Subject: Tender for left robot hands, technical colleges programme

Dear design office,

Our public agency equips state technical colleges and university labs with small robot arms. We now need a five-finger robot hand for them, 300 a year. The course teaches grasping with tools made for people, so the hand must have a left hand's shape and its fifteen joints. Each finger must be commanded separately. The thumb must bend, and must swing from facing the fingers to lying out at the side.

Each finger must press with 10 N at the middle of its tip pad, and the thumb with 15 N. Any digit should close within a second. With the hand hanging down, four hooked fingers must hold a 4 kg bag. The palm may be 100 mm wide, and the longest fingertip may stand 270 mm from the arm's flange. Our arms are small, so the hand with everything that mounts it may weigh 760 g.

The arm's flange is ISO 9409-1-25-4-M4. Its tool cable ends in a four-pole M8 socket to IEC 61076-2-104, with 24 V and RS485. The hand may draw 48 W on average. It works in dry rooms.

Students will knock it. A finger or thumb that is knocked shut must give way and come back by itself. A 50 N push must not damage a fully open finger pushed backward, or a closed thumb pushed further shut. College technicians must be able to exchange a finger in 15 minutes with ordinary hand tools.

Bids are ranked on price, and our ceiling is 6,000 euros a hand. Please tell us plainly where your offer falls short.

Kind regards,
Procurement, Technical Colleges Programme

# The design

**What the tender's figures ask**

The hard case is a straight finger pressing with 10 N. The pad's middle lies 97 mm from the knuckle, and the two outer joints add to its travel, so the motor works against a longer lever (decision 1). The 50 N push sets the bearings. Four fingertips at 10 N each, 235 mm from the flange, load the wrist with 9.4 N m.

**1. Fifteen joints on six motors**

A motor at each joint means fifteen motors, drivers and leads. The price ceiling and 760 g rule that out. I use one motor per finger and two for the thumb.

Tendons could couple the joints, but they stretch and need retensioning in the colleges. I choose crossed four-bar links of stainless sheet. At the straight finger the middle joint turns 1.16 times as fast as the knuckle, and the end joint 0.56 times. The effective lever is 97 + 1.16 × 52 + 0.56 × 18 = 167 mm, so 10 N needs 1.67 N m at the knuckle.

**2. 209 N of thrust at a 22 mm pitch**

Four fingers in a 100 mm palm leave about 22 mm each. A gearmotor turning the knuckle directly would need about 1,300:1, with the full 1.67 N m in the teeth of a 13 mm head. Instead the motor lies in the palm and turns a 4 × 1 mm ball screw. Its plunger pushes a crank of 8 mm radius through two rod plates.

- Needed: 1,670 / 8 = 209 N.
- Given: 2.2 mN m × 26 × 2π / 1 mm × 0.65 = 234 N.
- A sliding screw loses more than half its work and would give less than 130 N.

A thrust bearing takes this force past the gearhead, whose tongue floats in a slotted coupling. The stroke is 10 mm. At 20,400 rpm the nut moves 13.1 mm/s, so the finger closes in 0.76 s. The base is 15 mm wide, or 17.2 mm over its ears. The same finger is used four times, so each of its pieces is needed at least 1,200 times a year.

**3. A shelf for the 50 N push**

If the links alone held an open finger, 50 N at the pad would put about 1,050 N into the rods and 690 N into the first link. Both bear on the knuckle, whose two 4 × 9 mm full-complement bearings carry 770 N static together. So the open middle segment lies on a shelf of the first segment. Then only 50 × 97 / 7.93 = 612 N reaches the rods, and the bearings see about 620 N, or 690 N if the push is at the very tip.

Two light springs in each first segment keep the first link, rod and nut loaded in the gripping direction, which takes up their play.

**4. Digits that give way when knocked shut**

A crank fixed to the segment would drive a knock into the ball screw. The crank is therefore free on the knuckle pin and bears on a stop pin. Two springs hold it there with 2 × 5.8 N × 5.2 mm = 60 N mm. A knock lifts the stop pin away, and the springs bring the finger back.

In the thumb the push rod only rests on its nut and can leave it by the whole stroke. One spring returns it. Two lands on the bracket stop the closed thumb. A 50 N push on the back of its tip puts 50 × 133 / 12.3 / 2 = 270 N on each.

**5. A drive that fits inside the thumb**

The shortest distance from the drive's pivot to the pin it pushes is about 42 mm. An 8 mm gearmotor is 35 mm long and the rod 26 mm, so they can't lie in line. The motor lies beside the screw and drives it through 24 and 26 teeth.

Thrust is 0.9 mN m × 39 × 2π / 1 mm × 0.70 = about 155 N. At the weaker, open end it works on 15 mm against a pad lever of 135 mm. With at most 16 N lost to the spring, that leaves 15.4 N. The stroke of 10.8 mm takes 0.8 s.

**6. Swinging the thumb without filling the grasp**

An upright gearmotor above the thumb's bracket would reach 126 mm up the palm and stand in the grasp. A worm set lets the motor lie across the palm, and the housing's ring ends at 98 mm. It gives 2 mN m × 26 × 24 × 0.4 = 0.5 N m over 102°. The worm, with a lead angle of 4.9°, also holds the thumb sideways without current.

**7. A frame between the drives**

The drives lie side by side at the back of the palm. A 7075 plate 3 mm thick carries them, with two ribs 16 mm deep in the gaps between drives. Each finger sits on two M2 screws and a dowel near its knuckle. Against 10 N at the tip the dowel carries about 10 × 144 / 37 = 39 N.

**8. Wrist, power and leads**

A turned adapter fits the arm's flange, and a plug screwed to it holds the four bolts captive. The hand goes onto this plug with five radial screws. A power board makes 12 V for the motors, and its brass spacers take heat into the frame. The driver board carries the processor and six bridges. A third board under the back cover holds the fingers' plugs.

Fingers and swivel have 1.8 mm bundles. The thumb moves about two axes, so it gets a flexprint with a loop for the bend and a bow for the swing.

**Making 300 hands a year**

- Frame, finger segments, thumb and housings: milled 7075, because pressed pins need accurate holes and the walls are thin.
- Adapter, plug and collar: turned 6061. The back shell and its cover are milled from the same alloy.
- Links, cranks and rod plates: laser-cut 420 sheet with reamed eyes.
- Small pins and shafts: turned stainless. Plungers and bushes: turned phosphor bronze.
- Palm shell and the covers of the fingers and thumb in PC-ABS, and pads in NBR: moulded. These seven shapes are the only ones with moulds.
- Bought: gearmotors, ball screws, worm set, bearings, play springs, dowels, screws and connectors.

**Assembly and service**

1. Press a thrust bearing onto each ball screw on the bench, since no tool reaches it in its seat.
2. Build each finger complete with its drive. Hook in the play springs, then bond the cover.
3. Build the thumb's drive, tip and spring in the open, then put them into the segment and bracket.
4. Fit back shell, collar, boards, thumb and palm shell to the frame.
5. Slide the fingers onto their dowels, screw them down, fit the hub board and plug them in.
6. Fit the back cover, put the hand on its adapter and plug, then run each axis to its stop to find zero.

To exchange a finger, remove four cover screws, one plug and two finger screws.

**Check against the tender**

- Left hand's shape, fifteen joints, separate fingers, thumb swing: met, with 4 × 3 + 3 joints, a motor for each finger, and 102° of swing to cover the 90° from facing the fingers to lying out at the side.
- Finger 10 N: 10.8 N calculated when straight, its weakest position, from the 1.8 N m that the play springs leave at the knuckle. The margin rests on 65 % efficiency; to be tested.
- Thumb 15 N: 15.4 N calculated. The margin is thin and rests on 70 % efficiency; to be tested.
- Closing within 1 s: met by calculation, 0.8 s at most.
- 4 kg bag: met by calculation at the knuckles, with 10 N × 45 mm = 0.45 N m a finger against about 1.1 N m in the fist. The rest of the load path is to be tested.
- Palm 100 mm: met, about 90 mm. Length 270 mm: met, 245 mm; brakes behind the finger motors may lengthen the palm by 25 mm at most.
- 760 g: missed. The pieces add up to an estimated 868 g. That is 108 g over, before the brakes and the thumb's coupling named below, and I see no cheap way to save it. Can your arms carry a heavier hand?
- Flange, plug, 24 V and RS485: met, with four M4 bolts on a 25 mm circle and a four-pin M8 plug, two pins of it for RS485. It is rated 30 V and 4 A, and the hand draws 2.5 A at peak. 48 W average: held by the processor; to be tested.
- Giving way when knocked shut: met for bending, as the springs open a level finger with about 100 N mm against 29 from its weight, and the thumb with about 100 against 42; missed for the thumb's swing. The swivel has no slip clutch, so a hard sideways knock reaches the worm. A sprung coupling between worm wheel and bracket, preloaded above the drive's 0.5 N m, must let the thumb yield and bring it back; its room has to be worked out.
- 50 N push: up to 690 N against 770 N at the knuckle; the whole path is to be tested, as are the thumb's lands, link and hinge screws.
- Finger exchange in 15 minutes: to be tested. The thumb's screws lie under the fingers, so it takes longer.
- 6,000 euros: not costed. Six motors, one repeated finger and few moulds serve it; five brakes and the thumb's coupling will add to the price. All of it must be priced from suppliers' quotes before we can bid.

Other weak spots: the ball screws have no brake, so a load is released when power fails. All five ball-screw drives need a brake that closes without current, holds the full grip, which asks more of it than the bag, and slips only above that, when someone pulls a digit open; its torque and room have to be worked out, and it adds weight and cost. The arm must stop before it cuts the 24 V. The joints are unsealed, which suits dry rooms only.

The model that follows has neither the brakes nor the thumb's sprung coupling yet. I won't release the hand for production until both are in it and tested. The weight waits for your answer.

design.py (build123d, millimetres) builds the pieces and their assembly, and ends with product, the parts list, where each made piece names the folder of its shop programs. Its other words: bodies: what moves as one, the first standing still; joins: how the copies of a body hold; joints: a tree, each at 0 in the pose drawn; stops: copies that meet at the end of a range; loops: pins that close a linkage; couples: gears, screws, belts and cables; followers: pushed along until they touch; springs: their two ends; cables: drawn only; order: each copy with the way it comes from, and how far; show: about six seconds of the product at work; stands: false if it is held, hung or bolted down; mounted: what a wall, door or bench holds; part_of: the larger machine; carries: the load of its use; yearly: how many are made in a year; spec: the ratings, loads, sizes and flows of such a product; drives: what moves each axis; tools: tool points with their payload. Part 1 of 4:

FILE: design.py
"""Left five-finger robot hand: 15 joints, six coreless gearmotors, five ball screws."""

import functools
import math

from build123d import *


# Fits, as changes to a pin's, shaft's or bearing's diameter, and the thickness of a glue line
PRESS, HUB_PRESS, BUSH_PRESS, RUN, SEAT, BONDED, GLUE = -0.01, -0.02, 0.02, 0.03, -0.008, 0.02, 0.06
BUSH_RUN = 0.05  # a bush's play as turned; pressing it in leaves 0.035
M6_OVERSIZE = 0.008  # the middle of the knuckle pin's tolerance, m6
LEAD_IN = 0.3
PIN, STOP_PIN, JOINT_PIN, PIN_THREAD = 2, 2.5, 4, 5
PITCH = {1.6: 0.35, 2: 0.4, 2.5: 0.45, 3: 0.5, 4: 0.7}
CLEAR = {1.6: 1.8, 2: 2.2, 2.5: 2.7, 3: 3.2, 4: 4.5}

# Wrist
COLLAR_D, COLLAR_Z, COLLAR_TOP = 38, 15.2, 29
COLLAR_BORE, COLLAR_BORE_TOP, COLLAR_ROOM, COLLAR_WEB = 32, 26, 26, 3
SPIGOT_D, HEEL_TOP = 32, 36
COLLAR_SCREW_Z, COLLAR_SINK, COLLAR_SCREW_ANGLES = 20.5, 7.4, (-90, -30, 30, 150, 210)
PLUG_D, PLUG_Z, PLUG_FROM, PLUG_TO = 8, 21.5, 14, 35
PLUG_SEAT, PLUG_SPOT, PLUG_HEXAGON, PLUG_FLANGE, PLUG_PITCH = 18, 11, 9, 2.5, 0.5
WRIST_BORE, WRIST_FLOOR, WRIST_TOP, WRIST_NOTCH, WRIST_PILOT, WRIST_CIRCLE = 25.6, 3.2, 25.5, 9, 10, 15
ADAPTER_D, ADAPTER_TOP_D, ADAPTER_H = 50, 37.4, 12
FLANGE_RECESS, FLANGE_DEPTH, FLANGE_CIRCLE, FLANGE_DOWEL, FLANGE_HEAD, FLANGE_HEAD_H = 31.5, 4, 25, 4, 8, 4  # fits an arm's flange ISO 9409-1-25-4-M4
FLANGE_BOLTS, KEY_HOLE, BOLT_RETREAT = range(45, 360, 90), 3, 2
DOWEL_SLOT_L, DOWEL_SLOT_DEPTH = 5, 3.5
ADAPTER_POCKETS, POCKET_CIRCLE, POCKET_DEPTH = (90, 180, 270), 27, 6.5
FOOT_SCREWS, FOOT_DOWELS, FOOT_DOWEL_DEPTH = [(x, y) for x in (-6.5, 6.5) for y in (-5.5, 7.5)], [(-9, 1), (9, 1)], 3.3
WRIST_LEAD_HOLE, LEAD_HOLE_D, LEAD_BUSH_BORE = (2, -10.8), 3.6, 2.9

# Palm. Rows: height, half width to the thumb and to the little finger, front, its fullness, back, its fullness
PALM_ROWS = [(28, 23.5, 23.5, 20.6, 2.05, 20.6, 2.05), (33, 31.5, 31, 21.3, 2.3, 21.2, 2.3), (36.5, 35.5, 35, 21.5, 2.4, 21.5, 2.5),
             (41, 39, 38.5, 21.7, 2.6, 21.7, 2.8), (46, 40.5, 40.5, 21.9, 2.85, 21.8, 3.1), (54, 41.3, 42, 21.9, 3, 22, 3.5),
             (64, 41.8, 42.2, 21.3, 2.8, 22.2, 3.9), (76, 42.4, 42.2, 20.2, 2.65, 22.4, 4.3), (88, 43.1, 42.2, 16.3, 2.45, 22.6, 4.7),
             (98, 43.7, 42.5, 14.3, 2.4, 22.8, 5), (112, 44.5, 43.7, 11.5, 2.3, 23, 5.2), (126, 45, 45.4, 8.7, 2.4, 23, 5.4), (146, 45, 45.6, 8, 2.4, 23, 5.4)]
BACK_PANEL_ROWS = [(28, 14, 12), (34, 22, 16), (38, 31, 21), (42, 36.5, 24), (47, 39.3, 25.3), (54, 40, 25.5), (100, 41.8, 25.5), (146, 43, 25)]  # height, half width, back
WIDEST_Y, SEAM_Y, SEAM_GAP, SEAM_R = 1, -1, 0.1, 5
SHELL_WALL, BACK_WALL, HEEL_R = 2, 1.2, 6.5
PALM_TOP = [(-48, 127.6), (-24, 128.3), (-8, 128.3), (10, 127.4), (23, 123.9), (32, 121.2), (48, 119)]
BACK_RISE, BACK_RISE_Y = 14.5, (3, 15)
BUMP_LOW, BUMP_HIGH, BUMP_LOW_R, BUMP_HIGH_R = 53, 98.3, 9.8, 10.4
RECESS = [(-50, 58.7), (-5.6, 58.7), (-9.2, 98.1), (-36, 98.1, 2), (-41, 104, 2), (-50, 104)]
RECESS_WALL_TOP, RECESS_WALL_END = 86, -5
PALM_PAD = [(-3.2, 59.6, 5), (12, 56.4, 30), (37.5, 56.2, 4), (38.5, 118), (23, 121.6, 40), (10, 124.7, 40), (-10, 126, 40), (-27.6, 125.6, 4), (-27.6, 117.4, 4),
            (-14, 115, 12), (-6.8, 106, 12), (-5.8, 92, 30)]
PAD_PROUD, PAD_SEAT, PAD_GAP, PAD_EDGE, TOP_EDGE = 0.9, 0.6, 0.15, 0.7, 0.8
CREASE_AT, CREASE_SLOPE, CREASE_L, CREASE_W, CREASE_DEPTH = (26, 90.5), -0.25, 12, 4, 0.7
SHELL_BOSSES, BOSS_D, BOSS_HOLE, BOSS_DEPTH = [(-22, 114.5), (21, 113), (-26, 43.5), (22, 42.3)], 4.4, 1.7, 7.5
PALM_POSTS, POST_GAP = [(-2, 104), (21, 104), (-1, 115)], 0.05  # hollow posts that stand on the frame; three more stand on the boards' screws
PALM_RIB_H, PALM_RIB_ROOT, PALM_RIB_TIP, ROOT_FILLET = 4, 1.6, 1.1, 0.8
GATE_POST, GATE_POST_D = (10, 104), 2.2  # it takes the mould's gate, and ends free in a window of the frame
SHUT_OFF = 4  # the lean of the faces on which the mould's halves meet
COVER_SEAM_Y = 17  # the seam along the foot of the raised back lies in one plane
BACK_COVER_FROM, BACK_COVER_TO = 40, 117
COVER_SCREW_Z, SHELL_SPACER, SPACER_LENGTH, BACK_SINK_Y = (76, 107.5), (-0.3, 121), 18, 24.8

# Frame and boards
FRAME_FRONT, FRAME_BACK, RAIL_FRONT, DOWEL_DEPTH, SHELL_SCREW_HOLE = 1, 4, -0.5, 5.5, 2.4
FRAME = [(-13, HEEL_TOP), (13, HEEL_TOP), (13, 38.5), (28, 39.5, 3), (37.5, 50, 6), (38.5, 100), (39.5, 117.3, 1), (24.5, 117.3, 2.2), (21, 124.4, 1), (-40, 124.4, 1),
         (-40, 86), (-37.5, 48, 6), (-28, 39.5, 3), (-13, 38.5)]
RAIL = [(-45, 118.5), (-45, 130), (45, 130), (45, 111), (26.5, 111, 3), (26.5, 118.5, 3)]
FOOT_HALF, FOOT_FRONT, FOOT_BACK, FOOT_H = 11, -9, 11, 6
BEAM_FROM, BEAM_TO, BEAM_BACK = 39.5, 44.5, 15
RIBS = [(-21.8, 0), (16.6, 4)]  # x at the beam, lean; they stand between the finger drives
RIB_T, RIB_BACK, RIB_BOSS, RIB_FILLET, RIB_LOW, RIB_STEP = 2.5, 20, 4.4, 3.1, 18, 51  # the leads cross the ribs' low ends
FRAME_WINDOWS = [(-32.5, 111, 9, 11), (-11.5, 111, 10, 11), (10, 105, 11, 20), (31, 98, 9, 19), (-13, 72, 9, 22), (-12, 51, 7, 8), (8.5, 56.5, 10, 17), (11, 77, 8, 16),
                 (28, 65.5, 11, 25)]  # x, z, width, height
RISER_AT, RISER_W, RISER_D = (-3.1, 69), 12.8, 3.4  # the tall connector between the middle and the ring finger's drives
RISER_SLOT = (RISER_AT[0], 66, 5, 47.4)
BOARD_X, BOARD_Z, BOARD_T, BOARD_CORNER = 15, 65.5, 1.6, 1
DRIVER, DRIVER_Y = [(-7.6, 42.4), (6, 42.4), (10, 45), (34, 45), (34, 89.8), (-7.6, 89.8)], -1.5
POWER, POWER_Z, POWER_Y = [(-3.5, 45), (33.5, 45), (33.5, 73), (-3.5, 73)], 59, -8.1
STACK_POSTS, DRIVER_POSTS, POST_D, BOARD_SPACER, BOARD_HEAD = [(3, 69.5), (30, 48.5)], [(4, 86.6), (31, 83)], 5, 5, 1.6
HUB, HUB_Z, HUB_Y, HUB_T, HUB_SCREW_Z = [(-27.5, 56.2), (21.5, 56.2), (21.5, 61.2), (32, 61.2), (32, 70), (9, 70), (2.5, 76.5), (-8.5, 76.5), (-15, 70), (-27.5, 70)], 62, 20.8, 0.8, 64
SOCKETS = {"index": (-22, 58.4), "middle": (-3.6, 58.4), "ring": (15.6, 58.4), "little": (26.6, 63.4), "swivel": (18.8, 83.7), "thumb": (-1.2, 79)}  # x, z
SOCKET_W, SOCKET_REAR, SOCKET_MOUTH, SOCKET_H, PLUG_W, PLUG_END = 8.7, 1.3, 1.6, 1.75, 7, 3.7
FLEX_SOCKET_W, FLEX_SOCKET_REAR, FLEX_SOCKET_MOUTH, FLEX_SOCKET_H = 10, 1.3, 4.4, 2
STACK_AT, STACK_W, STACK_D = (17, 48.5), 10.2, 3.4
INLET_AT, INLET_W, INLET_L, INLET_H = (4, 49), 12, 7.6, 2
MOTOR_LEAD_D, SUPPLY_LEAD_D, FLEX_T, LOOP_R, LOOP_FRONT, BOW_R, BOW_X = 1.8, 2.4, 0.2, 4.2, 5.6, 3, -13.5

# Fingers. Their own axes: x across, y to the back, z to the tip; pins are (y, z) from the joint beside them
FINGERS = {"index": (-33, 137.3, -1.5, -2), "middle": (-11, 137.5, 1, 7.5), "ring": (11.5, 137.8, 3, 68.5), "little": (34, 130.5, 5, 80.5)}  # x, z, fan, bend
KNUCKLE_Y, OPEN, SHUT = 8, -2, 82
PROXIMAL_L, MIDDLE_L = 45, 34
BASE_PIN, MIDDLE_PIN, PROXIMAL_PIN, TIP_PIN = (-6, -3.8), (3.3, -5.5), (-4, -4), (5, -4)
LINK_T, LINK_SLOT, LINK_EYE, LINK_HALF = 2.5, 2.7, 2.1, 1.6
PROXIMAL_ROWS = [(-6, 8.9, -9.8, 9.7, 3.5, 6.5), (51, 7.8, -9, 9.9, 3.5, 6.5)]  # z, half width, front, back, front radius, back radius
MIDDLE_ROWS = [(-2, 7.85, -8.7, 9.9, 3.6, 6.4), (38, 7.05, -7.5, 9.6, 3.4, 6)]
TIP_ROWS = [(0, 7.1, -7.7, 9.4, 2.6), (5, 7.1, -8, 9.3, 2.6), (12, 7, -7.8, 8.8, 2.6), (17, 6.9, -6.9, 8.3, 2.5), (21, 6.5, -5.1, 7.9, 2.45), (24, 5.8, -2.8, 7.6, 2.35),
            (26.3, 4.5, -0.1, 7.3, 2.2), (27.6, 2.7, 2.3, 6.6, 2.1), (28, 0.8, 4.1, 5.3, 2)]  # z, half width, front, back, fullness
CHEEK_IN, CHEEK_OUT, CHEEK_HUB, CHEEK_TOP = 3.6, 5.8, 4.3, 7
COVER_Y, COVER_END, COVER_WALL, COVER_ARCH, COVER_CORNER = -4.3, 34, 1.4, 9.3, 1.6
CHANNEL_HALF, CHANNEL_FROM, CHANNEL_FLOOR, GROOVE_FLOOR, CORNER = 6.4, 12.3, 5.2, 8.7, 2.1
PLAY_POST, PLAY_X, PLAY_HOOK, PLAY_LONG_HOOK, PLAY_FLANK, PLAY_EYE = (-5.4, 10.6), 3.3, 2.9, 9.1, 3, 2.2  # the springs that take up a finger's play
PLAY_D, PLAY_END_D, PLAY_WIRE, PLAY_COILS, PLAY_CONE_COILS, PLAY_FREE, MIDDLE_PIN_L = 3.8, 3, 0.5, 29, 2, 27, 9
PIP_EAR, PIP_TONGUE, PIP_HUB, PIP_KNUCKLE, PIP_LUG = 5, 5.2, 3.4, 9.2, 1.8
DIP_EAR, DIP_TONGUE, DIP_HUB, DIP_KNUCKLE, DIP_KNUCKLE_HALF = 3.5, 4.7, 3.2, 9.1, 3.4
SIDE_GAP, EAR_GAP = 0.2, 0.3
SHOULDER_D, SHOULDER_L, BUSH_D, BUSH_L, BUSH_FLANGE, BUSH_FLANGE_T = 3.5, 2.45, 4.5, 2.2, 7.8, 0.5
MIDDLE_PAD_HALF, MIDDLE_PAD_FROM, MIDDLE_PAD_TO, MIDDLE_PAD_FLOOR, MIDDLE_PAD_CROWN = 5.6, 9.8, 25.6, -6.4, -9.6
TIP_SEAM, TIP_PAD_FROM, TIP_PAD_CORNER, TIP_KEY = ((-3.4, 4.5), (5.8, 27.2)), 2.4, 5.5, (6, 10, 1.8, 9.5)  # key: width, length, depth, place
NAIL_DEPTH, NAIL_HALF, NAIL_FROM, NAIL_TO = 0.2, 4.4, 16.5, 25.6

EAR_IN, EAR_OUT, EAR_R, LUG_HALF, KNUCKLE_PIN_L = 6, 8.6, 6, 3.4, 18
BASE_HALF, BASE_FRONT, BASE_BACK, BASE_TOP, BASE_HEAD, BASE_WINDOW = 7.5, -4, 11.1, -7.5, -12.5, 8
BASE_DOWEL_Y, BASE_SCREW_X, BASE_SCREW_Z, BASE_LEDGE, BASE_ARCH = -6.2, 5.5, -47.1, 1.5, (-0.6, -42.5, -16)
SCREW_Y, THRUST_Z, SCREW_D, SCREW_LEAD, JOURNAL_D, STOP_COLLAR_D, STOP_COLLAR_T = 6, -37.9, 4, 1, 3, 5.5, 1
NUT_D, NUT_L, PLUNGER_D, PLUNGER_L, PLUNGER_SHOULDER, PLUNGER_PLAY, PLUNGER_BORE, PLUNGER_ROOM = 9, 10, 11, 25.4, 2.6, 0.05, 8, 21.3
NUT_LUG_FROM, NUT_LUG_TO, NUT_LUG_REACH, NUT_LUG_PLAY, SLOT_CORNER = 1.8, 4.8, 5.8, 0.1, 1.6
CRANK_T, CRANK_R, CRANK_ANGLE, CRANK_HUB, CRANK_EYE, CRANK_BUSH_D, CRANK_BUSH_L = 3, 8, -15, 3.4, 2.3, 5, 7
SPRING_ARM, SPRING_ANGLE, SPRING_EYE, SPRING_ANCHOR, SPRING_HOOK = 7, 40, 1.8, (6.7, 34), 2.7
SPRING_D, SPRING_WIRE, SPRING_COILS, SPRING_FREE, SPRING_X = 3.4, 0.5, 35, 18, 1.8
SPRING_PIN_L, HOOK_GROOVE, HOOK_GROOVE_DEPTH = 6, 0.7, 0.2
ANCHOR_SPOT_D, ANCHOR_SPOT_X = 3, 6.2  # the spot face on which the anchor pin's hole starts
ROD_L, ROD_T, ROD_EYE = 10, 1.5, 2.2
THRUST_D, THRUST_W, RADIAL_D, RADIAL_W, WEB, WEB_D = 8, 3.5, 7, 2, 1, 6.5  # thrust bearing F3-8M and bearing 683, with a web between them
COUPLING_D, COUPLING_L, COUPLING_SEAT, SET_SCREW_Z, SHAFT_D, FLAT, TONGUE_L, TONGUE_PLAY = 7, 5.5, 3, 1.8, 2, 0.3, 1.9, 0.1
NOSE_D, NOSE_L, NOSE_PITCH, PILOT_D, PILOT_L, MOTOR_FACE, ENCODER_L, GEARHEAD, THUMB_GEARHEAD = 8, 3, 0.5, 8.5, 1, -15.2, 2, 26, 36
FINGER_MOTOR, SWIVEL_MOTOR, THUMB_MOTOR = (13, 14, 22, 8), (10, 12.5, 24, 8), (8, 11, 22, 7.6)  # diameter, gearhead's length, motor's length, encoder's diameter
FINGER_SHAFT, FINGER_TONGUE, SWIVEL_TONGUE = 3, 2, 1.2
KNUCKLE_BEARING, SWIVEL_BEARING = (4, 9, 2.5, 10.3, 0.6), (5, 11, 3, 12.5, 0.8)  # F684 and F685: bore, outside, width, flange, its width

# Thumb. The bracket's y points along the thumb; its z is the hand's
SWIVEL_X, SWIVEL_Y, SWIVEL, SWIVEL_RANGE = -24, -15, 75, (-12, 90)
HINGE, CROSS_SHAFT, LINK_ANCHOR = (7.3, 71.3), (12, 62.7), (4.9, 77.5)
THUMB_LEAN, THUMB_RANGE, THUMB_L, THUMB_BEND = 42, 38, 47, 52
BRACKET_HALF, BRACKET_IN, BRACKET_REAR, BRACKET_WALL, BRACKET_TOP, BRACKET_ROOF, BRACKET_ROOF_END, BAR_R = 11.5, 9.3, -5.5, 2, 87, 83.2, 4.2, 3.5
NOTCH, NOTCH_R = (11.4, 83.6), 4
LAND_HALF, LAND_END, LAND_ROOT_R, LAND_TOP_R = 10.7, 14, 2, 1  # the shut thumb's stop, set back in the bracket's notches
FLEX_WINDOW, ROOF_BEVEL = (-5, SOCKETS["thumb"][1], 4.2, 7.5), 1  # x, z, width, height
ANCHOR_BOSS, ANCHOR_FACE, ANCHOR_THREAD, ANCHOR_HEAD, ANCHOR_HEAD_H = 7, 13.3, 4, 6.5, 1.3
THUMB_ROWS = [(5, 11.8, -10.3, 14.2, 6.5, 8.8), (53, 11.1, -10.3, 14.2, 6.5, 8.8)]
THUMB_COVER_Y, THUMB_COVER_FROM, THUMB_COVER_TO = -5.5, 16, 40.5
THUMB_ROOM, THUMB_TROUGH, THUMB_FLOOR, THUMB_EAR, THUMB_LOBE, THUMB_SINK, THUMB_SINK_D = 8.7, 6.9, 13.3, 3.7, 4.5, 10.3, 5.4
SPRING_ROOM, SPRING_ROOM_FLOOR, SPRING_ROOM_END = 9.8, 5, 43.6
THUMB_TIP_ROWS = [(0, 10.8, -9, 11.2, 2.5), (6, 10.8, -8.3, 12, 2.5), (17, 10.7, -5, 14, 2.45), (27, 10.4, -3.2, 14.2, 2.4), (37, 10.3, -6, 12.6, 2.4), (45, 9.4, -7.6, 9.2, 2.3),
                  (50, 7.6, -7.2, 5.8, 2.2), (53.3, 5.3, -6.1, 2.6, 2.1), (55.1, 2.9, -4.8, 0, 2), (55.7, 0.8, -3.4, -2, 2)]
THUMB_FORK, THUMB_CHEEK, THUMB_HUB, THUMB_TIP_PIN, THUMB_LINK_X, THUMB_LINK_T = 4.3, 6.4, 3.3, (5.3, -3.2), 6.65, 1.5
THUMB_SEAM, THUMB_PAD_FROM, THUMB_KEY = ((0.5, 33), (-2.9, 55.7)), 33, (9, 10, 1.8, 11)  # key
THUMB_NAIL_DEPTH, THUMB_NAIL_HALF, THUMB_NAIL_FROM, THUMB_BEVEL = 0.4, 6.6, 41.5, 0.8
THUMB_HOLLOWS = [(-1.8, 10.4, 31.5), (1.7, 10.4, 38)]  # front, back, end
POST_PIN, POST_L, POST_GROOVE, POST_GROOVE_AT, POST_EYE, TIP_POST, ACTUATOR_POST = 1.5, 3.6, 0.9, 1, 1.6, (-4.9, -2.4), (-9, 10.5)
THUMB_SPRING_D, THUMB_SPRING_WIRE, THUMB_SPRING_COILS, THUMB_SPRING_FREE, THUMB_SPRING_X, THUMB_SPRING_HOOK = 5, 0.8, 21, 17.6, -7, 2.8
ACTUATOR_HALF, ACTUATOR_TOP, ACTUATOR_BELLY, ACTUATOR_OFFSET, COVER_REAR, COVER_FRONT, ACTUATOR_END, LUG_T = 6.5, 6.25, -4.1, 3, 4, 9, 35.5, 3
GEAR_MODULE, GEAR_TEETH, PINION_TEETH, GEAR_W, GEAR_GAP, BACKLASH, GEARBOX_BELLY = 0.4, 26, 24, 2.5, 0.2, 0.06, 6.3
THUMB_NOSE_D, NOSE_SCREW, NOSE_SCREW_L, GEAR_SCREWS = 6, 1.6, 3, [(-4.8, -5.2), (4.8, -5.2)]
SADDLE_LIP, SADDLE_END, PASTE, BELLY_SLOT = (-4.3, -6.5), -13, 0.05, 5
THUMB_ROD_L, THUMB_ROD_NECK, THUMB_ROD_D, THUMB_ROD_BORE, THUMB_ROD_ROOM, THUMB_ROD_LUG, NUT_PLAY = 25.9, 16, 7.6, 6, 22.1, 4, 0.3
NECK_D, NECK_Z, RING_D, RING_Z, RING_TOP = 17.5, 87.3, 20.5, 92, 97.7
WORM_Z, WORM_X, WORM_MODULE, WORM_D, WORM_FROM, WORM_TO, WHEEL_TEETH, WHEEL_W, WHEEL_D = 95, -19, 0.6, 7, 1.5, 8.5, 24, 4.4, 16
WORM_END, WORM_PAD, CAP_D, CAP_NOSE, CAP_FROM, CAP_THREAD, CAP_SLOT = 11.7, 1.8, 9, 6, 9, 3, 1.6
SWIVEL_SEAT_Z, SWIVEL_SCREWS, SWIVEL_LEFT, SWIVEL_FACE, SWIVEL_FLATS = 90.2, [(-29.5, 102.3), (-12, 102.3), (-12, 89.3)], -32.5, -10.8, 4
SWIVEL_STOP_DEPTH, SWIVEL_STOP_FLOOR = 2.5, 3  # the pin's hole ends flat, clear of the worm's bearing seat
BLOCK_R, BLOCK_Z, BLOCK_TOP, BLOCK_SCREWS = 7.3, 53.5, 58.5, (-5.4, 5.4)

GEAR_CENTRES = GEAR_MODULE * (GEAR_TEETH + PINION_TEETH) / 2
WORM_HELIX = math.degrees(math.asin(WORM_MODULE / WORM_D))
WORM_LEAD = math.pi * WORM_MODULE / math.cos(math.radians(WORM_HELIX))
WHEEL_PITCH_D = WORM_MODULE * WHEEL_TEETH / math.cos(math.radians(WORM_HELIX))
WORM_Y = SWIVEL_Y + (WORM_D + WHEEL_PITCH_D) / 2
BEARING_STACK = THRUST_W + WEB + RADIAL_W
THUMB_THRUST_Z = COVER_FRONT + BEARING_STACK
CAP_END = WORM_X - SWIVEL_LEFT
THUMB_BUSH_L = THUMB_SINK - THUMB_ROOM
THUMB_SHOULDER_L = SHOULDER_L - BUSH_L + THUMB_BUSH_L
CUT, KEEP = Mode.SUBTRACT, Mode.INTERSECT
X, Y, Z = Vector(1, 0, 0), Vector(0, 1, 0), Vector(0, 0, 1)


# Plane geometry of the linkages

def turned(point, angle):
    c, s = math.cos(math.radians(angle)), math.sin(math.radians(angle))
    return point[0] * c - point[1] * s, point[0] * s + point[1] * c


def plus(a, b):
    return a[0] + b[0], a[1] + b[1]


def bearing_of(a, b):
    return math.degrees(math.atan2(b[1] - a[1], b[0] - a[0]))


def coupled(anchor, joint, pin, link):
    """The angle of a segment that turns about joint, when a link of that length holds its pin to anchor."""
    reach, arm = math.dist(anchor, joint), math.hypot(*pin)
    spread = math.degrees(math.acos((reach ** 2 + arm ** 2 - link ** 2) / (2 * reach * arm)))
    return (bearing_of(joint, anchor) + spread - bearing_of((0, 0), pin) + 90) % 360 - 90


def plunger_z(bend):
    y, z = turned(CRANK_PIN, bend)
    return z - math.sqrt(ROD_L ** 2 - (y - SCREW_Y) ** 2)


def finger_angles(bend):
    """The middle and the end joint at that bend of the knuckle."""
    middle = coupled(turned(BASE_PIN, -bend), (0, PROXIMAL_L), MIDDLE_PIN, FIRST_LINK_L)
    return middle, coupled(turned(PROXIMAL_PIN, -middle), (0, MIDDLE_L), TIP_PIN, END_LINK_L)


def middle_pin_at(bend):
    """Where the middle segment's pin stands in the first segment."""
    return plus((0, PROXIMAL_L), turned(MIDDLE_PIN, finger_angles(bend)[0]))


def play_span(bend):
    return math.dist(PLAY_POST, middle_pin_at(bend))


def on_rib(rib, z, aside=0):
    x, lean = rib
    return x + (z - BEAM_TO) * math.tan(math.radians(lean)) + aside, z


COVER_SCREWS = [on_rib(rib, z) for rib in RIBS for z in COVER_SCREW_Z]
HUB_SCREWS = [on_rib(rib, HUB_SCREW_Z) for rib in RIBS]
BACK_SCREWS = [*COVER_SCREWS, SHELL_SPACER]
FIRST_LINK_L = math.dist(BASE_PIN, plus((0, PROXIMAL_L), MIDDLE_PIN))
END_LINK_L = math.dist(PROXIMAL_PIN, plus((0, MIDDLE_L), TIP_PIN))
CRANK_PIN, SPRING_HOLE = turned((CRANK_R, 0), CRANK_ANGLE), turned((SPRING_ARM, 0), SPRING_ANGLE)
STOP_AT = plus(SPRING_HOLE, (-SPRING_EYE - STOP_PIN / 2, 0))
SPRING_L = math.dist(SPRING_HOLE, SPRING_ANCHOR) - SPRING_HOOK - PIN / 2
SHELF_Y = PROXIMAL_PIN[0] + PIP_LUG
SCREW_L = plunger_z(SHUT) - PLUNGER_L + NUT_L - THRUST_Z
# One pin behind the bracket meets its rear wall at both ends of the swivel
SWIVEL_STOP = plus((SWIVEL_X, SWIVEL_Y), turned(((STOP_PIN / 2 - BRACKET_REAR) / math.cos(math.radians(SWIVEL_RANGE[1] - SWIVEL_RANGE[0]) / 2), 0), 90 - sum(SWIVEL_RANGE) / 2))
THUMB_LINK_L = math.dist(LINK_ANCHOR, plus(HINGE, turned(plus((0, THUMB_L), turned(THUMB_TIP_PIN, THUMB_BEND)), -THUMB_LEAN)))


def thumb_pose(lean):
    """The end joint, the tip's angle, the actuator's angle and its length, with the first segment at that lean."""
    joint = plus(HINGE, turned((0, THUMB_L), -lean))
    angle = coupled(LINK_ANCHOR, joint, THUMB_TIP_PIN, THUMB_LINK_L)
    pin = plus(joint, turned(THUMB_TIP_PIN, angle))
    length = math.sqrt(math.dist(CROSS_SHAFT, pin) ** 2 - ACTUATOR_OFFSET ** 2)
    return joint, angle, bearing_of(CROSS_SHAFT, pin) - 90 - math.degrees(math.atan2(ACTUATOR_OFFSET, length)), length


def thumb_spring_posts(lean):
    joint, angle, tilt, _ = thumb_pose(lean)
    return plus(CROSS_SHAFT, turned(plus(ACTUATOR_POST, (-ACTUATOR_OFFSET, 0)), tilt)), plus(joint, turned(TIP_POST, angle))


THUMB_IN, THUMB_OUT = thumb_pose(THUMB_LEAN + THUMB_RANGE)[3], thumb_pose(THUMB_LEAN)[3]
THUMB_SCREW_L = THUMB_OUT - THUMB_ROD_L + NUT_L - THUMB_THRUST_Z
THUMB_SPRING_L = math.dist(*thumb_spring_posts(THUMB_LEAN)) - 2 * THUMB_SPRING_HOOK


# Sketches and features

def outline(corners):
    """A face through corners (u, v), rounded where a radius follows."""
    marks = []
    for before, here, after in zip(corners[-1:] + corners[:-1], corners, corners[1:] + corners[:1]):
        p = Vector(*here[:2])
        if len(here) == 2:
            marks.append((p,))
            continue
        a, b = (Vector(*before[:2]) - p).normalized(), (Vector(*after[:2]) - p).normalized()
        half, r = math.acos(a.dot(b)) / 2, here[2]
        marks.append((p + a * (r / math.tan(half)), p + (a + b).normalized() * (r / math.sin(half) - r), p + b * (r / math.tan(half))))
    return closed(marks)


def belt(wheels):
    """A face inside a band laid anticlockwise round circles (u, v, r); it passes inside those of negative radius."""
    wheels = [(*w, 0)[:3] for w in wheels]
    normals = [math.atan2(b[1] - a[1], b[0] - a[0]) - math.acos((a[2] - b[2]) / math.dist(a[:2], b[:2])) for a, b in zip(wheels, wheels[1:] + wheels[:1])]
    marks = []
    for (u, v, r), come, go in zip(wheels, normals[-1:] + normals[:-1], normals):
        sweep = (go - come) % math.tau if r > 0 else -((come - go) % math.tau)
        marks.append([Vector(u + r * math.cos(come + sweep * k), v + r * math.sin(come + sweep * k)) for k in ((0, 0.5, 1) if r else (0,))])
    return closed(marks)


def closed(marks):
    edges = []
    for here, after in zip(marks, marks[1:] + marks[:1]):
        if len(here) == 3:
            edges.append(Edge.make_three_point_arc(*here))
        if (after[0] - here[-1]).length > 1e-6:
            edges.append(Edge.make_line(here[-1], after[0]))
    return Face(Wire(edges))


def panel(u0, u1, v0, v1, low=0, high=None):
    """A rectangle; low rounds its corners at v0, high those at v1."""
    radii = (low, low) + (low if high is None else high,) * 2
    return outline([(*c, r) if r else c for c, r in zip([(u0, v0), (u1, v0), (u1, v1), (u0, v1)], radii)])


def window(u, v, width, height, corner):
    return panel(u - width / 2, u + width / 2, v - height / 2, v + height / 2, corner)


def disc(u, v, d):
    return Face(Wire.make_circle(d / 2, Plane((u, v, 0))))


def along_x(face, x0, x1, mode=Mode.ADD):
    extrude(Plane.YZ.offset(x0) * face, x1 - x0, dir=X, mode=mode)


def along_y(face, y0, y1, mode=Mode.ADD):
    extrude(Plane.XZ.offset(-y0) * face, y1 - y0, dir=Y, mode=mode)


def along_z(face, z0, z1, mode=Mode.ADD):
    extrude(Plane.XY.offset(z0) * face, z1 - z0, dir=Z, mode=mode)


def both_sides(face, x0, x1, mode=Mode.ADD):
    along_x(face, x0, x1, mode)
    along_x(face, -x1, -x0, mode)


def spin(profile, at=(0, 0, 0), way=Z, mode=Mode.ADD):
    """Revolves corners (radius, distance along way) about the line through at."""
    revolve(Plane(at, z_dir=way) * (Plane.XZ * outline(profile)), Axis(at, way), mode=mode)


def hole(at, way, d, depth, lead=0, then=None):
    """A hole from a face, with a lead-in; then: a narrower drilled end (d, depth) with the drill's point."""
    r = d / 2
    mouth = [(r + lead, -0.01), (r + lead, 0), (r, lead)] if lead else [(r, 0)]
    end = [(then[0] / 2, depth), (then[0] / 2, then[1]), (0, then[1] + 0.3 * then[0])] if then else [(0, depth)]
    spin([(0, mouth[0][1]), *mouth, (r, depth), *end], at, way, CUT)


def tapped(at, way, d, depth):
    hole(at, way, d, depth, then=(d - PITCH[d], depth + 3 * PITCH[d]))


def cross_hole(point, d, x0=-15, x1=15, mouths=()):
    """A hole along x, with a lead-in at each x of mouths."""
    along_x(disc(*point, d), x0, x1, CUT)
    for x in mouths:
        lead_in((x, *point), X * -math.copysign(1, x), d)


def lead_in(at, way, d):
    """Chamfers a hole's mouth, which may lie on a slope."""
    spin([(0, -LEAD_IN), (d / 2 + 2 * LEAD_IN, -LEAD_IN), (d / 2, LEAD_IN), (0, LEAD_IN)], at, way, CUT)


def hexagon(across):
    return outline([turned((across / math.sqrt(3), 0), a) for a in range(0, 360, 60)])


def two_flats(d, across):
    return disc(0, 0, d) & panel(-d, d, -across / 2, across / 2)


def tube(bore, d, z0, z1, edge=0):
    """The profile of a ring or shaft, with its outer edges broken."""
    outer = [(d / 2 - edge, z0), (d / 2, z0 + edge), (d / 2, z1 - edge), (d / 2 - edge, z1)] if edge else [(d / 2, z0), (d / 2, z1)]
    return [(bore / 2, z0), *outer, (bore / 2, z1)]


# Sculpted bodies

def between(rows, z):
    """The row at z, on curves that pass through the rows and never overshoot them."""
    k = max(0, min(len(rows) - 2, sum(r[0] <= z for r in rows) - 1))
    rate = lambda i, c: (rows[i + 1][c] - rows[i][c]) / (rows[i + 1][0] - rows[i][0])

    def slope(i, c):
        p, q = rate(max(i - 1, 0), c), rate(min(i, len(rows) - 2), c)
        return 2 * p * q / (p + q) if p * q > 0 else 0

    h = rows[k + 1][0] - rows[k][0]
    t = (z - rows[k][0]) / h
    return [(1 + 2 * t) * (1 - t) ** 2 * rows[k][c] + t * (1 - t) ** 2 * h * slope(k, c) + t * t * (3 - 2 * t) * rows[k + 1][c] + t * t * (t - 1) * h * slope(k + 1, c)
            for c in range(1, len(rows[0]))]


def oval(angle, a, b, n):
    """How far an oval of fullness n reaches from its middle at that angle."""
    return (abs(math.cos(angle) / a) ** n + abs(math.sin(angle) / b) ** n) ** (-1 / n)


def blend(a, b, width):
    """The greater of a and b, with the crease between them filleted."""
    return max(a, b) + max(width - abs(a - b), 0) ** 2 / (4 * width)


def ring(points):
    return Wire([Edge.make_spline(points, periodic=True, parameters=list(range(len(points) + 1)))])


def sleeve(rows, inset=0):
    """A straight-sided segment, with a round back and a fuller front."""
    return Solid.make_loft([(Plane.XY.offset(z) * panel(inset - half, half - inset, front + inset, back - inset, r0 - inset, r1 - inset)).outer_wire()
                            for z, half, front, back, r0, r1 in rows], ruled=True)


def digit(rows, inset=0, count=24):
    """A fingertip through its rows; inset moves it toward the palm side, for the floor of the nail."""
    run = [0]
    for a, b in zip(rows, rows[1:]):
        run.append(run[-1] + math.hypot(b[0] - a[0], b[1] - a[1]))
    sections = []
    for i in range(count):
        z, half, front, back, n = between([(s, *r) for s, r in zip(run, rows)], run[-1] * i / (count - 1))
        angles = [math.tau * (k / 20 - 0.25) for k in range(20)]
        sections.append(ring([Vector(half * oval(t, 1, 1, n) * math.cos(t), (front + back) / 2 - inset + (back - front) / 2 * oval(t, 1, 1, n) * math.sin(t), z) for t in angles]))
    return Solid.make_loft(sections)


def palm_section(z, inset, bumps, floor=None):
    """The palm's outline at height z, inset from its skin; floor rounds a room in toward that height. The pad, which stands proud, has a crease."""
    low, high = between(PALM_ROWS, z - 0.5), between(PALM_ROWS, z + 0.5)
    left, right, front, n_front, back, n_back = between(PALM_ROWS, z)
    flare = inset * math.hypot(1, high[0] - low[0])
    tuck = 0
    if floor:
        tuck, front, n_front = HEEL_R - math.sqrt(HEEL_R ** 2 - max(floor + HEEL_R - z, 0) ** 2), 30, 5
    panel_half, panel_back = between(BACK_PANEL_ROWS, z)
    panel_flare = inset * math.hypot(1, min(between(BACK_PANEL_ROWS, z + 0.5)[0] - between(BACK_PANEL_ROWS, z - 0.5)[0], 1.5))
    points = []
    for k in range(-18, 54):
        t = math.tau * (0.5 + k / 72)
        half = (right if math.cos(t) > 0 else left) - flare - tuck
        if math.sin(t) < 1e-9:
            reach = oval(t, 1, 1, n_front)
            x, y = half * reach * math.cos(t), (front + WIDEST_Y - inset - tuck) * reach * math.sin(t) + WIDEST_Y
            if bumps:
                along = min(max(z, BUMP_LOW), BUMP_HIGH)
                r = BUMP_LOW_R + (BUMP_HIGH_R - BUMP_LOW_R) * (along - BUMP_LOW) / (BUMP_HIGH - BUMP_LOW) - inset
                off = math.hypot(x - SWIVEL_X, z - along)
                rise = math.sqrt(r * r - off * off) if off < 0.92 * r else (r - 0.92 * off) / 0.392
                y = -blend(-y, rise - SWIVEL_Y, 5)
            if inset < 0:
                aside = x - CREASE_AT[0]
                y += CREASE_DEPTH * math.exp(-(aside / CREASE_L) ** 2 - ((z - CREASE_AT[1] - CREASE_SLOPE * aside) / CREASE_W) ** 2)
        else:
            way = math.atan2(math.sin(t) * 0.6, math.cos(t))
            reach = blend(oval(way, half, back - WIDEST_Y - inset - tuck, n_back), oval(way, panel_half - panel_flare - tuck, panel_back - WIDEST_Y - panel_flare - tuck, 7), 1.2)
            x, y = reach * math.cos(way), WIDEST_Y + reach * math.sin(way)
        points.append(Vector(x, y, z))
    return ring(points)


@functools.cache
def palm_body(inset=0, bumps=True):
    z0, z1 = PALM_ROWS[0][0] + 5 * (inset != 0), PALM_ROWS[-1][0]
    heights = [z0 + k * (0.35 + 0.115 * k) for k in range(9)]
    heights += [heights[-1] + (z1 - heights[-1]) * k / 44 for k in range(1, 45)]
    return Solid.make_loft([palm_section(z, inset, bumps) for z in heights])


def back_room():
    """The inside of the back shell: upright at the rim, and rounded into the heel by a ball mill."""
    heights = [HEEL_TOP + 0.15 + k * (0.15 + 0.1 * k) for k in range(12)]
    heights += [heights[-1] + (PALM_ROWS[-1][0] - heights[-1]) * k / 32 for k in range(1, 33)]
    return Solid.make_loft([palm_section(z, BACK_WALL, False, HEEL_TOP) for z in heights])


def below_top(rise=0):
    """Seen from the front, all that lies under the palm's top edge."""
    edge = Edge.make_spline([Vector(x, z + rise) for x, z in PALM_TOP])
    a, b = edge @ 0, edge @ 1
    return Face(Wire([edge, Edge.make_line(b, (b.X, 0)), Edge.make_line((b.X, 0), (a.X, 0)), Edge.make_line((a.X, 0), a)]))


def gear_outline(module, teeth, helix=0, outside=0):
    """An involute gear of 20 degrees pressure angle, with a tooth on +x."""
    lean = math.cos(math.radians(helix))
    pitch, pressure = module * teeth / 2 / lean, math.atan(math.tan(math.radians(20)) / lean)
    base, root, tip = pitch * math.cos(pressure), pitch - 1.25 * module, outside / 2 or pitch + module
    roll = lambda r: math.tan(a := math.acos(min(base / r, 1))) - a
    half = lambda r: math.pi / 2 / teeth - BACKLASH / 2 / pitch + roll(pitch) - roll(r)
    at = lambda r, a: Vector(r * math.cos(a), r * math.sin(a))
    marks = []
    for k in range(teeth):
        a = math.tau * k / teeth
        marks += [[at(r, a - half(r)) for r in (root, pitch, tip)], [at(r, a + half(r)) for r in (tip, pitch, root)]]
    return closed(marks)


# Wrist

def make_adapter():
    """The pilot centres the wrist plug. Its dowel only clocks it, in a radial slot over the hole for the arm's dowel."""
    with BuildPart() as part:
        spin([(FLANGE_RECESS / 2 + LEAD_IN, 0), (ADAPTER_D / 2, 0), (ADAPTER_D / 2, 0.6), (ADAPTER_TOP_D / 2, ADAPTER_H), (WRIST_PILOT / 2 + LEAD_IN, ADAPTER_H),
              (WRIST_PILOT / 2, ADAPTER_H - LEAD_IN), (WRIST_PILOT / 2, FLANGE_DEPTH), (FLANGE_RECESS / 2, FLANGE_DEPTH), (FLANGE_RECESS / 2, LEAD_IN)])
        for angle in FLANGE_BOLTS:
            bolt = (*turned((FLANGE_CIRCLE / 2, 0), angle), ADAPTER_H)
            hole(bolt, -Z, FLANGE_HEAD, FLANGE_HEAD_H, then=(CLEAR[4], ADAPTER_H))
            hole((*turned((WRIST_CIRCLE / 2, 0), angle + 45), ADAPTER_H), -Z, 2.5, ADAPTER_H - FLANGE_DEPTH)
        for angle in ADAPTER_POCKETS:
            hole((*turned((POCKET_CIRCLE / 2, 0), angle), ADAPTER_H), -Z, FLANGE_HEAD, POCKET_DEPTH)
        hole((FLANGE_CIRCLE / 2, 0, ADAPTER_H), -Z, FLANGE_DOWEL, ADAPTER_H)
        with BuildSketch(Plane.XY.offset(ADAPTER_H)), Locations((FLANGE_CIRCLE / 2, 0)):
            SlotOverall(DOWEL_SLOT_L, FLANGE_DOWEL + RUN)
        extrude(amount=-DOWEL_SLOT_DEPTH, mode=CUT)
        chamfer(part.edges(Select.LAST).group_by(Axis.Z)[-1], LEAD_IN)
    return part.part


def make_wrist_plug():
    """Holds the flange bolts captive in the adapter; a key reaches them through its holes."""
    floor, spigot, pilot = ADAPTER_H + WRIST_FLOOR, COLLAR_BORE / 2 - RUN / 2, WRIST_PILOT / 2 - RUN / 2
    with BuildPart() as part:
        spin([(0, ADAPTER_H - 2), (pilot - LEAD_IN, ADAPTER_H - 2), (pilot, ADAPTER_H - 2 + LEAD_IN), (pilot, ADAPTER_H), *tube(0, COLLAR_D, ADAPTER_H, COLLAR_Z, 0.3)[1:-1],
              (spigot, COLLAR_Z), (spigot, WRIST_TOP - 0.5), (spigot - 0.5, WRIST_TOP), (WRIST_BORE / 2, WRIST_TOP), (WRIST_BORE / 2, floor), (0, floor)])
        along_z(panel(-WRIST_NOTCH / 2, WRIST_NOTCH / 2, 8, COLLAR_D), PLUG_Z - WRIST_NOTCH / 2, WRIST_TOP, CUT)
        for angle in range(0, 360, 90):
            hole((*turned((WRIST_CIRCLE / 2, 0), angle), floor), -Z, CLEAR[2.5], WRIST_FLOOR)
        for angle in COLLAR_SCREW_ANGLES:
            hole((*turned((COLLAR_BORE / 2, 0), angle), COLLAR_SCREW_Z), (*turned((-1, 0), angle), 0), 3, 5)
        for angle in FLANGE_BOLTS:
            hole((*turned((FLANGE_CIRCLE / 2, 0), angle), ADAPTER_H), Z, FLANGE_HEAD, BOLT_RETREAT, then=(KEY_HOLE, WRIST_TOP - ADAPTER_H))
        hole((FLANGE_CIRCLE / 2, 0, ADAPTER_H), Z, FLANGE_DOWEL + PRESS, WRIST_TOP - ADAPTER_H, LEAD_IN)
    return part.part


def make_collar():
    spigot, web = SPIGOT_D / 2 - RUN, HEEL_TOP - COLLAR_WEB
    with BuildPart() as part:
        spin([(COLLAR_BORE / 2 + LEAD_IN, COLLAR_Z), *tube(0, COLLAR_D, COLLAR_Z, COLLAR_TOP, 0.3)[1:-1], (spigot, COLLAR_TOP), (spigot, HEEL_TOP - 0.5), (spigot - 0.5, HEEL_TOP),
              (0, HEEL_TOP), (0, web), (COLLAR_ROOM / 2, web), (COLLAR_ROOM / 2, COLLAR_BORE_TOP), (COLLAR_BORE / 2, COLLAR_BORE_TOP), (COLLAR_BORE / 2, COLLAR_Z + LEAD_IN)])
        for angle in COLLAR_SCREW_ANGLES:
            hole((*turned((COLLAR_D / 2, 0), angle), COLLAR_SCREW_Z), (*turned((-1, 0), angle), 0), CLEAR[3], 5, (COLLAR_SINK - CLEAR[3]) / 2)
        hole((0, COLLAR_D / 2, PLUG_Z), -Y, PLUG_SPOT, COLLAR_D / 2 - PLUG_SEAT, then=(PLUG_D, 5))  # M8 x 0.5
        for x, y in FOOT_DOWELS:
            hole((x, y, HEEL_TOP), -Z, PIN + RUN, COLLAR_WEB, LEAD_IN)
        for x, y in FOOT_SCREWS:
            hole((x, y, HEEL_TOP), -Z, CLEAR[3], COLLAR_WEB)
        hole((*WRIST_LEAD_HOLE, HEEL_TOP), -Z, LEAD_HOLE_D, COLLAR_WEB)
    return part.part

# Palm

@functools.cache
def back_wall():
    """The back shell and its cover, before they are parted."""
    (y0, y1), seat = BACK_RISE_Y, FRAME_BACK + SPACER_LENGTH
    with BuildPart() as part:
        add(palm_body())
        along_x(outline([(-30, COLLAR_TOP), (30, COLLAR_TOP), (30, 150), (SEAM_Y, 150), (SEAM_Y, HEEL_TOP, SEAM_R), (-30, HEEL_TOP)]), -50, 50, KEEP)
        with BuildPart(mode=CUT):
            add(back_room())
            for x, z in BACK_SCREWS:
                spin([(0, 0), (3, 0), (13, 2.5), (0, 2.5)], (x, seat, z), Y, CUT)
        along_y(below_top(BACK_RISE), -30, 30, KEEP)
        over = Plane.XZ.offset(-y0) * (panel(-48, 48, 60, 170) - below_top())
        extrude(over, math.hypot(y1 - y0, BACK_RISE), dir=(0, y1 - y0, BACK_RISE), mode=CUT)
        extrude(over, 10, dir=-Y, mode=CUT)
        hole((0, 0, COLLAR_TOP), Z, SPIGOT_D, HEEL_TOP - COLLAR_TOP + 1.5, 0.5)
        for x, z in BACK_SCREWS:
            hole((x, BACK_SINK_Y + 1, z), -Y, CLEAR[2], 5, 2.15)
    return part.part


def make_back_shell():
    with BuildPart() as part:
        add(back_wall())
        along_x(panel(COVER_SEAM_Y, 30, BACK_COVER_FROM, BACK_COVER_TO), -50, 50, CUT)
    return part.part


def make_back_cover():
    with BuildPart() as part:
        add(back_wall())
        along_x(panel(COVER_SEAM_Y + SEAM_GAP / 2, 30, BACK_COVER_FROM + 2 * SEAM_GAP, BACK_COVER_TO - 2 * SEAM_GAP), -50, 50, KEEP)
    return part.part


def palm_region():
    """The part of the palm that the front shell takes, with draft on its top and bottom."""
    with BuildPart() as region:
        along_x(outline([(-30, HEEL_TOP + SEAM_GAP + 0.6), (SEAM_Y - SEAM_GAP, HEEL_TOP + SEAM_GAP, SEAM_R), (SEAM_Y - SEAM_GAP, 150), (-30, 150)]), -47, 47)
        extrude(Plane.XZ * below_top(), 31, dir=(0, -1, -0.02), mode=KEEP)
    return region.part


def pad_outline(gap=0):
    return Face(outline(PALM_PAD).outer_wire().offset_2d(gap)) if gap else outline(PALM_PAD)


def palm_posts():
    """Where each post stands, and the height of what it stands on."""
    return [(p, y - POST_GAP) for places, y in ((PALM_POSTS, FRAME_FRONT), (DRIVER_POSTS, DRIVER_Y - BOARD_T - BOARD_HEAD), (STACK_POSTS[:1], POWER_Y - BOARD_T - BOARD_HEAD)) for p in places]


def palm_ribs():
    """Low ribs from post to post, on both sides of the swivel's motor. A grip of 120 N sags the palm by 0.5 at most, with about 20 MPa."""
    upper_left, upper_right, top, left, right, lower = (p for p, _ in palm_posts())
    with BuildPart() as ribs:
        for a, b in ((upper_left, upper_right), (upper_right, SHELL_BOSSES[1]), (upper_left, top), (left, right), (left, lower), (lower, right)):
            strip = lambda t: Pos(*a) * Rot(0, 0, bearing_of(a, b)) * panel(0, math.dist(a, b), -t / 2, t / 2)
            loft([Plane.XZ.offset(26) * strip(PALM_RIB_ROOT), Plane.XZ * strip(PALM_RIB_TIP)])
        add(palm_body(SHELL_WALL + PALM_RIB_H, False), mode=CUT)
    return ribs.part


@functools.cache
def palm_room():
    """The inside of the palm shell, round its ribs, bosses and posts and the wall of the thumb's recess, which are filleted at their roots like the top wall."""
    (x0, z0), (x1, z1) = RECESS[1:3]
    x1 = x0 + (x1 - x0) * (RECESS_WALL_TOP - z0) / (z1 - z0)

    def section(y, wall):
        lean = (RECESS_WALL_END - y) * math.tan(math.radians(SHUT_OFF))
        return Plane.XZ.offset(-y) * outline([(x0 - 1 - lean, z0 - wall), (x0 + wall, z0 - wall), (x1 + wall, RECESS_WALL_TOP + lean), (x1 - 1 - lean, RECESS_WALL_TOP + lean)])

    with BuildPart() as room:
        add(palm_body(SHELL_WALL))
        extrude(Plane.XZ.offset(-5) * below_top(-SHELL_WALL), 36, dir=(0, -1, -0.02), mode=KEEP)
        loft([section(-26, 1.5), section(RECESS_WALL_END, 1)], mode=CUT)
        add(palm_ribs(), mode=CUT)
        for (x, z), y in [(boss, FRAME_FRONT) for boss in SHELL_BOSSES] + palm_posts():
            spin([(BOSS_HOLE / 2 + 0.06, 0), (BOSS_D / 2, 0), (BOSS_D / 2 + 0.4, 26), (0, 26), (0, BOSS_DEPTH), (BOSS_HOLE / 2, BOSS_DEPTH)], (x, y, z), -Y, CUT)
        spin([(0, 0), (GATE_POST_D / 2, 0), (GATE_POST_D / 2 + 0.4, 26), (0, 26)], (GATE_POST[0], FRAME_FRONT, GATE_POST[1]), -Y, CUT)
        skin = room.faces().sort_by(SortBy.AREA)[-1]
        fillet([skin.outer_wire().edges().sort_by(Axis.Z)[-1], *skin.inner_wires().edges()], ROOT_FILLET)
    return room.part


def palm_openings():
    """The thumb's recess and the pad's seat."""
    with BuildPart() as openings:
        along_y(pad_outline(PAD_GAP), -30, SEAM_Y)
        add(palm_body(PAD_SEAT), mode=CUT)
        loft([Plane.XZ.offset(-y) * Face(outline(RECESS).outer_wire().offset_2d(grow, kind=Kind.INTERSECTION)) for y, grow in ((SEAM_Y + 2, -0.3), (-30, 0.2))])
    return openings.part


def boss_feet():
    """The ends of the bosses and posts that reach past the seam to the frame."""
    with BuildPart() as feet:
        for x, z in [*SHELL_BOSSES, *PALM_POSTS, GATE_POST]:
            along_y(disc(x, z, BOSS_D + 2), SEAM_Y - 1, FRAME_FRONT)
    return feet.part


@functools.cache
def palm_skin():
    with BuildPart() as part:
        add(palm_body())
        add(palm_region(), mode=KEEP)
        fillet(part.faces().sort_by(Axis.Z)[-1].edges().sort_by(Axis.Y)[0], TOP_EDGE)
        add(palm_openings(), mode=CUT)
    return part.part


def make_palm_shell():
    with BuildPart() as part:
        add(palm_skin())
        add(boss_feet())
        add(palm_room(), mode=CUT)
    return part.part


def palm_pad_skin():
    with BuildPart() as part:
        along_y(pad_outline(), -30, SEAM_Y)
        add(palm_body(-PAD_PROUD), mode=KEEP)
        fillet(part.faces().sort_by(Axis.Y)[0].edges(), PAD_EDGE)
    return part.part


def make_palm_pad():
    with BuildPart() as part:
        add(palm_pad_skin())
        add(palm_body(PAD_SEAT), mode=CUT)
    return part.part


def knuckle_place(finger):
    x, z, fan, _ = FINGERS[finger]
    return Pos(x, KNUCKLE_Y, z) * Rot(0, fan, 0)


def base_screws():
    return [(p.X, p.Z) for f in FINGERS for s in (-1, 1) for p in [(knuckle_place(f) * Pos(s * BASE_SCREW_X, 0, BASE_SCREW_Z)).position]]


def base_dowel(finger):
    return knuckle_place(finger) * Pos(0, BASE_DOWEL_Y, BASE_HEAD)


def rib_outline(rib):
    """From the beam to the upper screw of the back cover, with a swelling at each screw."""
    half, boss = RIB_T / 2, RIB_BOSS / 2
    swellings = [(z + dz, w) for z in (HUB_SCREW_Z, *COVER_SCREW_Z) for dz, w in ((-5.5, half), (-1.5, boss), (1.5, boss), (5.5, half))]
    widths = [(BEAM_TO - 1, half), *swellings[:-2], (COVER_SCREW_Z[1] + boss, boss)]
    return outline([on_rib(rib, z, w) for z, w in widths] + [on_rib(rib, z, -w) for z, w in reversed(widths)])


def beam_outline(foot=()):
    """The beam that takes both ribs to the foot."""
    (left, right), half, top = RIBS, RIB_T / 2, BEAM_TO + 2 * RIB_FILLET
    return outline([on_rib(left, BEAM_FROM, -half), *foot, on_rib(right, BEAM_FROM, half), on_rib(right, top, half), on_rib(right, top, -half), (*on_rib(right, BEAM_TO, -half), RIB_FILLET),
                    (*on_rib(left, BEAM_TO, half), RIB_FILLET), on_rib(left, top, half), on_rib(left, top, -half)])


def make_frame():
    with BuildPart() as part:
        along_y(outline(FRAME), FRAME_FRONT, FRAME_BACK)
        along_y(outline(FRAME) & outline(RAIL), RAIL_FRONT, FRAME_FRONT)
        along_y(panel(-FOOT_HALF, FOOT_HALF, HEEL_TOP, HEEL_TOP + FOOT_H, 0, 2), FOOT_FRONT, FRAME_FRONT)
        along_y(beam_outline([(-FOOT_HALF, BEAM_FROM, RIB_FILLET), (-FOOT_HALF, HEEL_TOP), (FOOT_HALF, HEEL_TOP), (FOOT_HALF, BEAM_FROM, RIB_FILLET)]), FRAME_BACK, FOOT_BACK)
        along_y(beam_outline(), FOOT_BACK, BEAM_BACK)
        for rib in RIBS:
            along_y(rib_outline(rib), FRAME_BACK, RIB_BACK)
        along_x(panel(RIB_LOW, RIB_BACK, BEAM_FROM, RIB_STEP), -30, 30, CUT)
        for places, top in ((COVER_SCREWS, FRAME_BACK + SPACER_LENGTH), (HUB_SCREWS, HUB_Y)):
            for x, z in places:
                along_y(disc(x, z, RIB_BOSS - 0.2), RIB_BACK, top)
                tapped((x, top, z), -Y, 2, 5)
        for x, z in STACK_POSTS + DRIVER_POSTS:
            along_y(disc(x, z, POST_D), DRIVER_Y, FRAME_FRONT)
            hole((x, DRIVER_Y, z), Y, 2, FRAME_BACK - DRIVER_Y)
        for opening in [*(window(*row, 3.2) for row in FRAME_WINDOWS), window(*RISER_SLOT, SLOT_CORNER)]:
            along_y(opening, FOOT_FRONT, BEAM_BACK, CUT)
        for x, z in [*base_screws(), SHELL_SPACER]:
            hole((x, FRAME_BACK, z), -Y, 2, FRAME_BACK - RAIL_FRONT)
        for x, z in SHELL_BOSSES:
            hole((x, FRAME_BACK, z), -Y, SHELL_SCREW_HOLE, FRAME_BACK - RAIL_FRONT)
        for x, z in SWIVEL_SCREWS:
            hole((x, FRAME_BACK, z), -Y, CLEAR[2], FRAME_BACK - FRAME_FRONT, 1.25)
        for x in BLOCK_SCREWS:
            hole((SWIVEL_X + x, FRAME_BACK, (BLOCK_Z + BLOCK_TOP) / 2), -Y, CLEAR[2], FRAME_BACK - FRAME_FRONT)
        for x, y in FOOT_SCREWS:
            hole((x, y, HEEL_TOP), Z, 3, BEAM_TO - HEEL_TOP)
        for x, y in FOOT_DOWELS:
            hole((x, y, HEEL_TOP), Z, PIN + PRESS, FOOT_DOWEL_DEPTH, LEAD_IN, (PIN - 0.2, FOOT_DOWEL_DEPTH + 0.8))
        for finger in FINGERS:
            place = base_dowel(finger)
            hole((place * Pos(0, 0, 1)).position, -place.z_axis.direction, PIN + PRESS, DOWEL_DEPTH, then=(PIN - 0.2, DOWEL_DEPTH + 0.8))
    return part.part


# Fingers

def bearing_seats(at, way, lead=LEAD_IN):
    """The seats of a screw's or worm's thrust bearing and radial bearing, on either side of their web."""
    thrust, radial = (THRUST_D + RUN) / 2, (RADIAL_D + SEAT) / 2
    mouth = [(thrust + lead, 1), (thrust + lead, 0.3), (thrust, 0.3 - lead)] if lead else [(thrust, 1)]
    spin([(0, 1), *mouth, (thrust, -THRUST_W), (WEB_D / 2, -THRUST_W), (WEB_D / 2, -THRUST_W - WEB), (radial, -THRUST_W - WEB), (radial, -BEARING_STACK), (0, -BEARING_STACK)],
         at, way, CUT)


def motor_seat(at, way, face):
    """The pilot bore and the M8 x 0.5 thread for a gearmotor's nose; the tap drill's point leads into the radial bearing's seat."""
    core, pilot, thread = (NOSE_D - NOSE_PITCH) / 2, (PILOT_D + BONDED) / 2, face + NOSE_L + 0.3
    spin([(0, 0.6 * core - BEARING_STACK), (core, -BEARING_STACK), (core, thread), (NOSE_D / 2, thread), (NOSE_D / 2, face + PILOT_L + 0.1), (pilot, face + PILOT_L + 0.1),
          (pilot, face + LEAD_IN), (pilot + LEAD_IN, face), (0, face)], at, way, CUT)
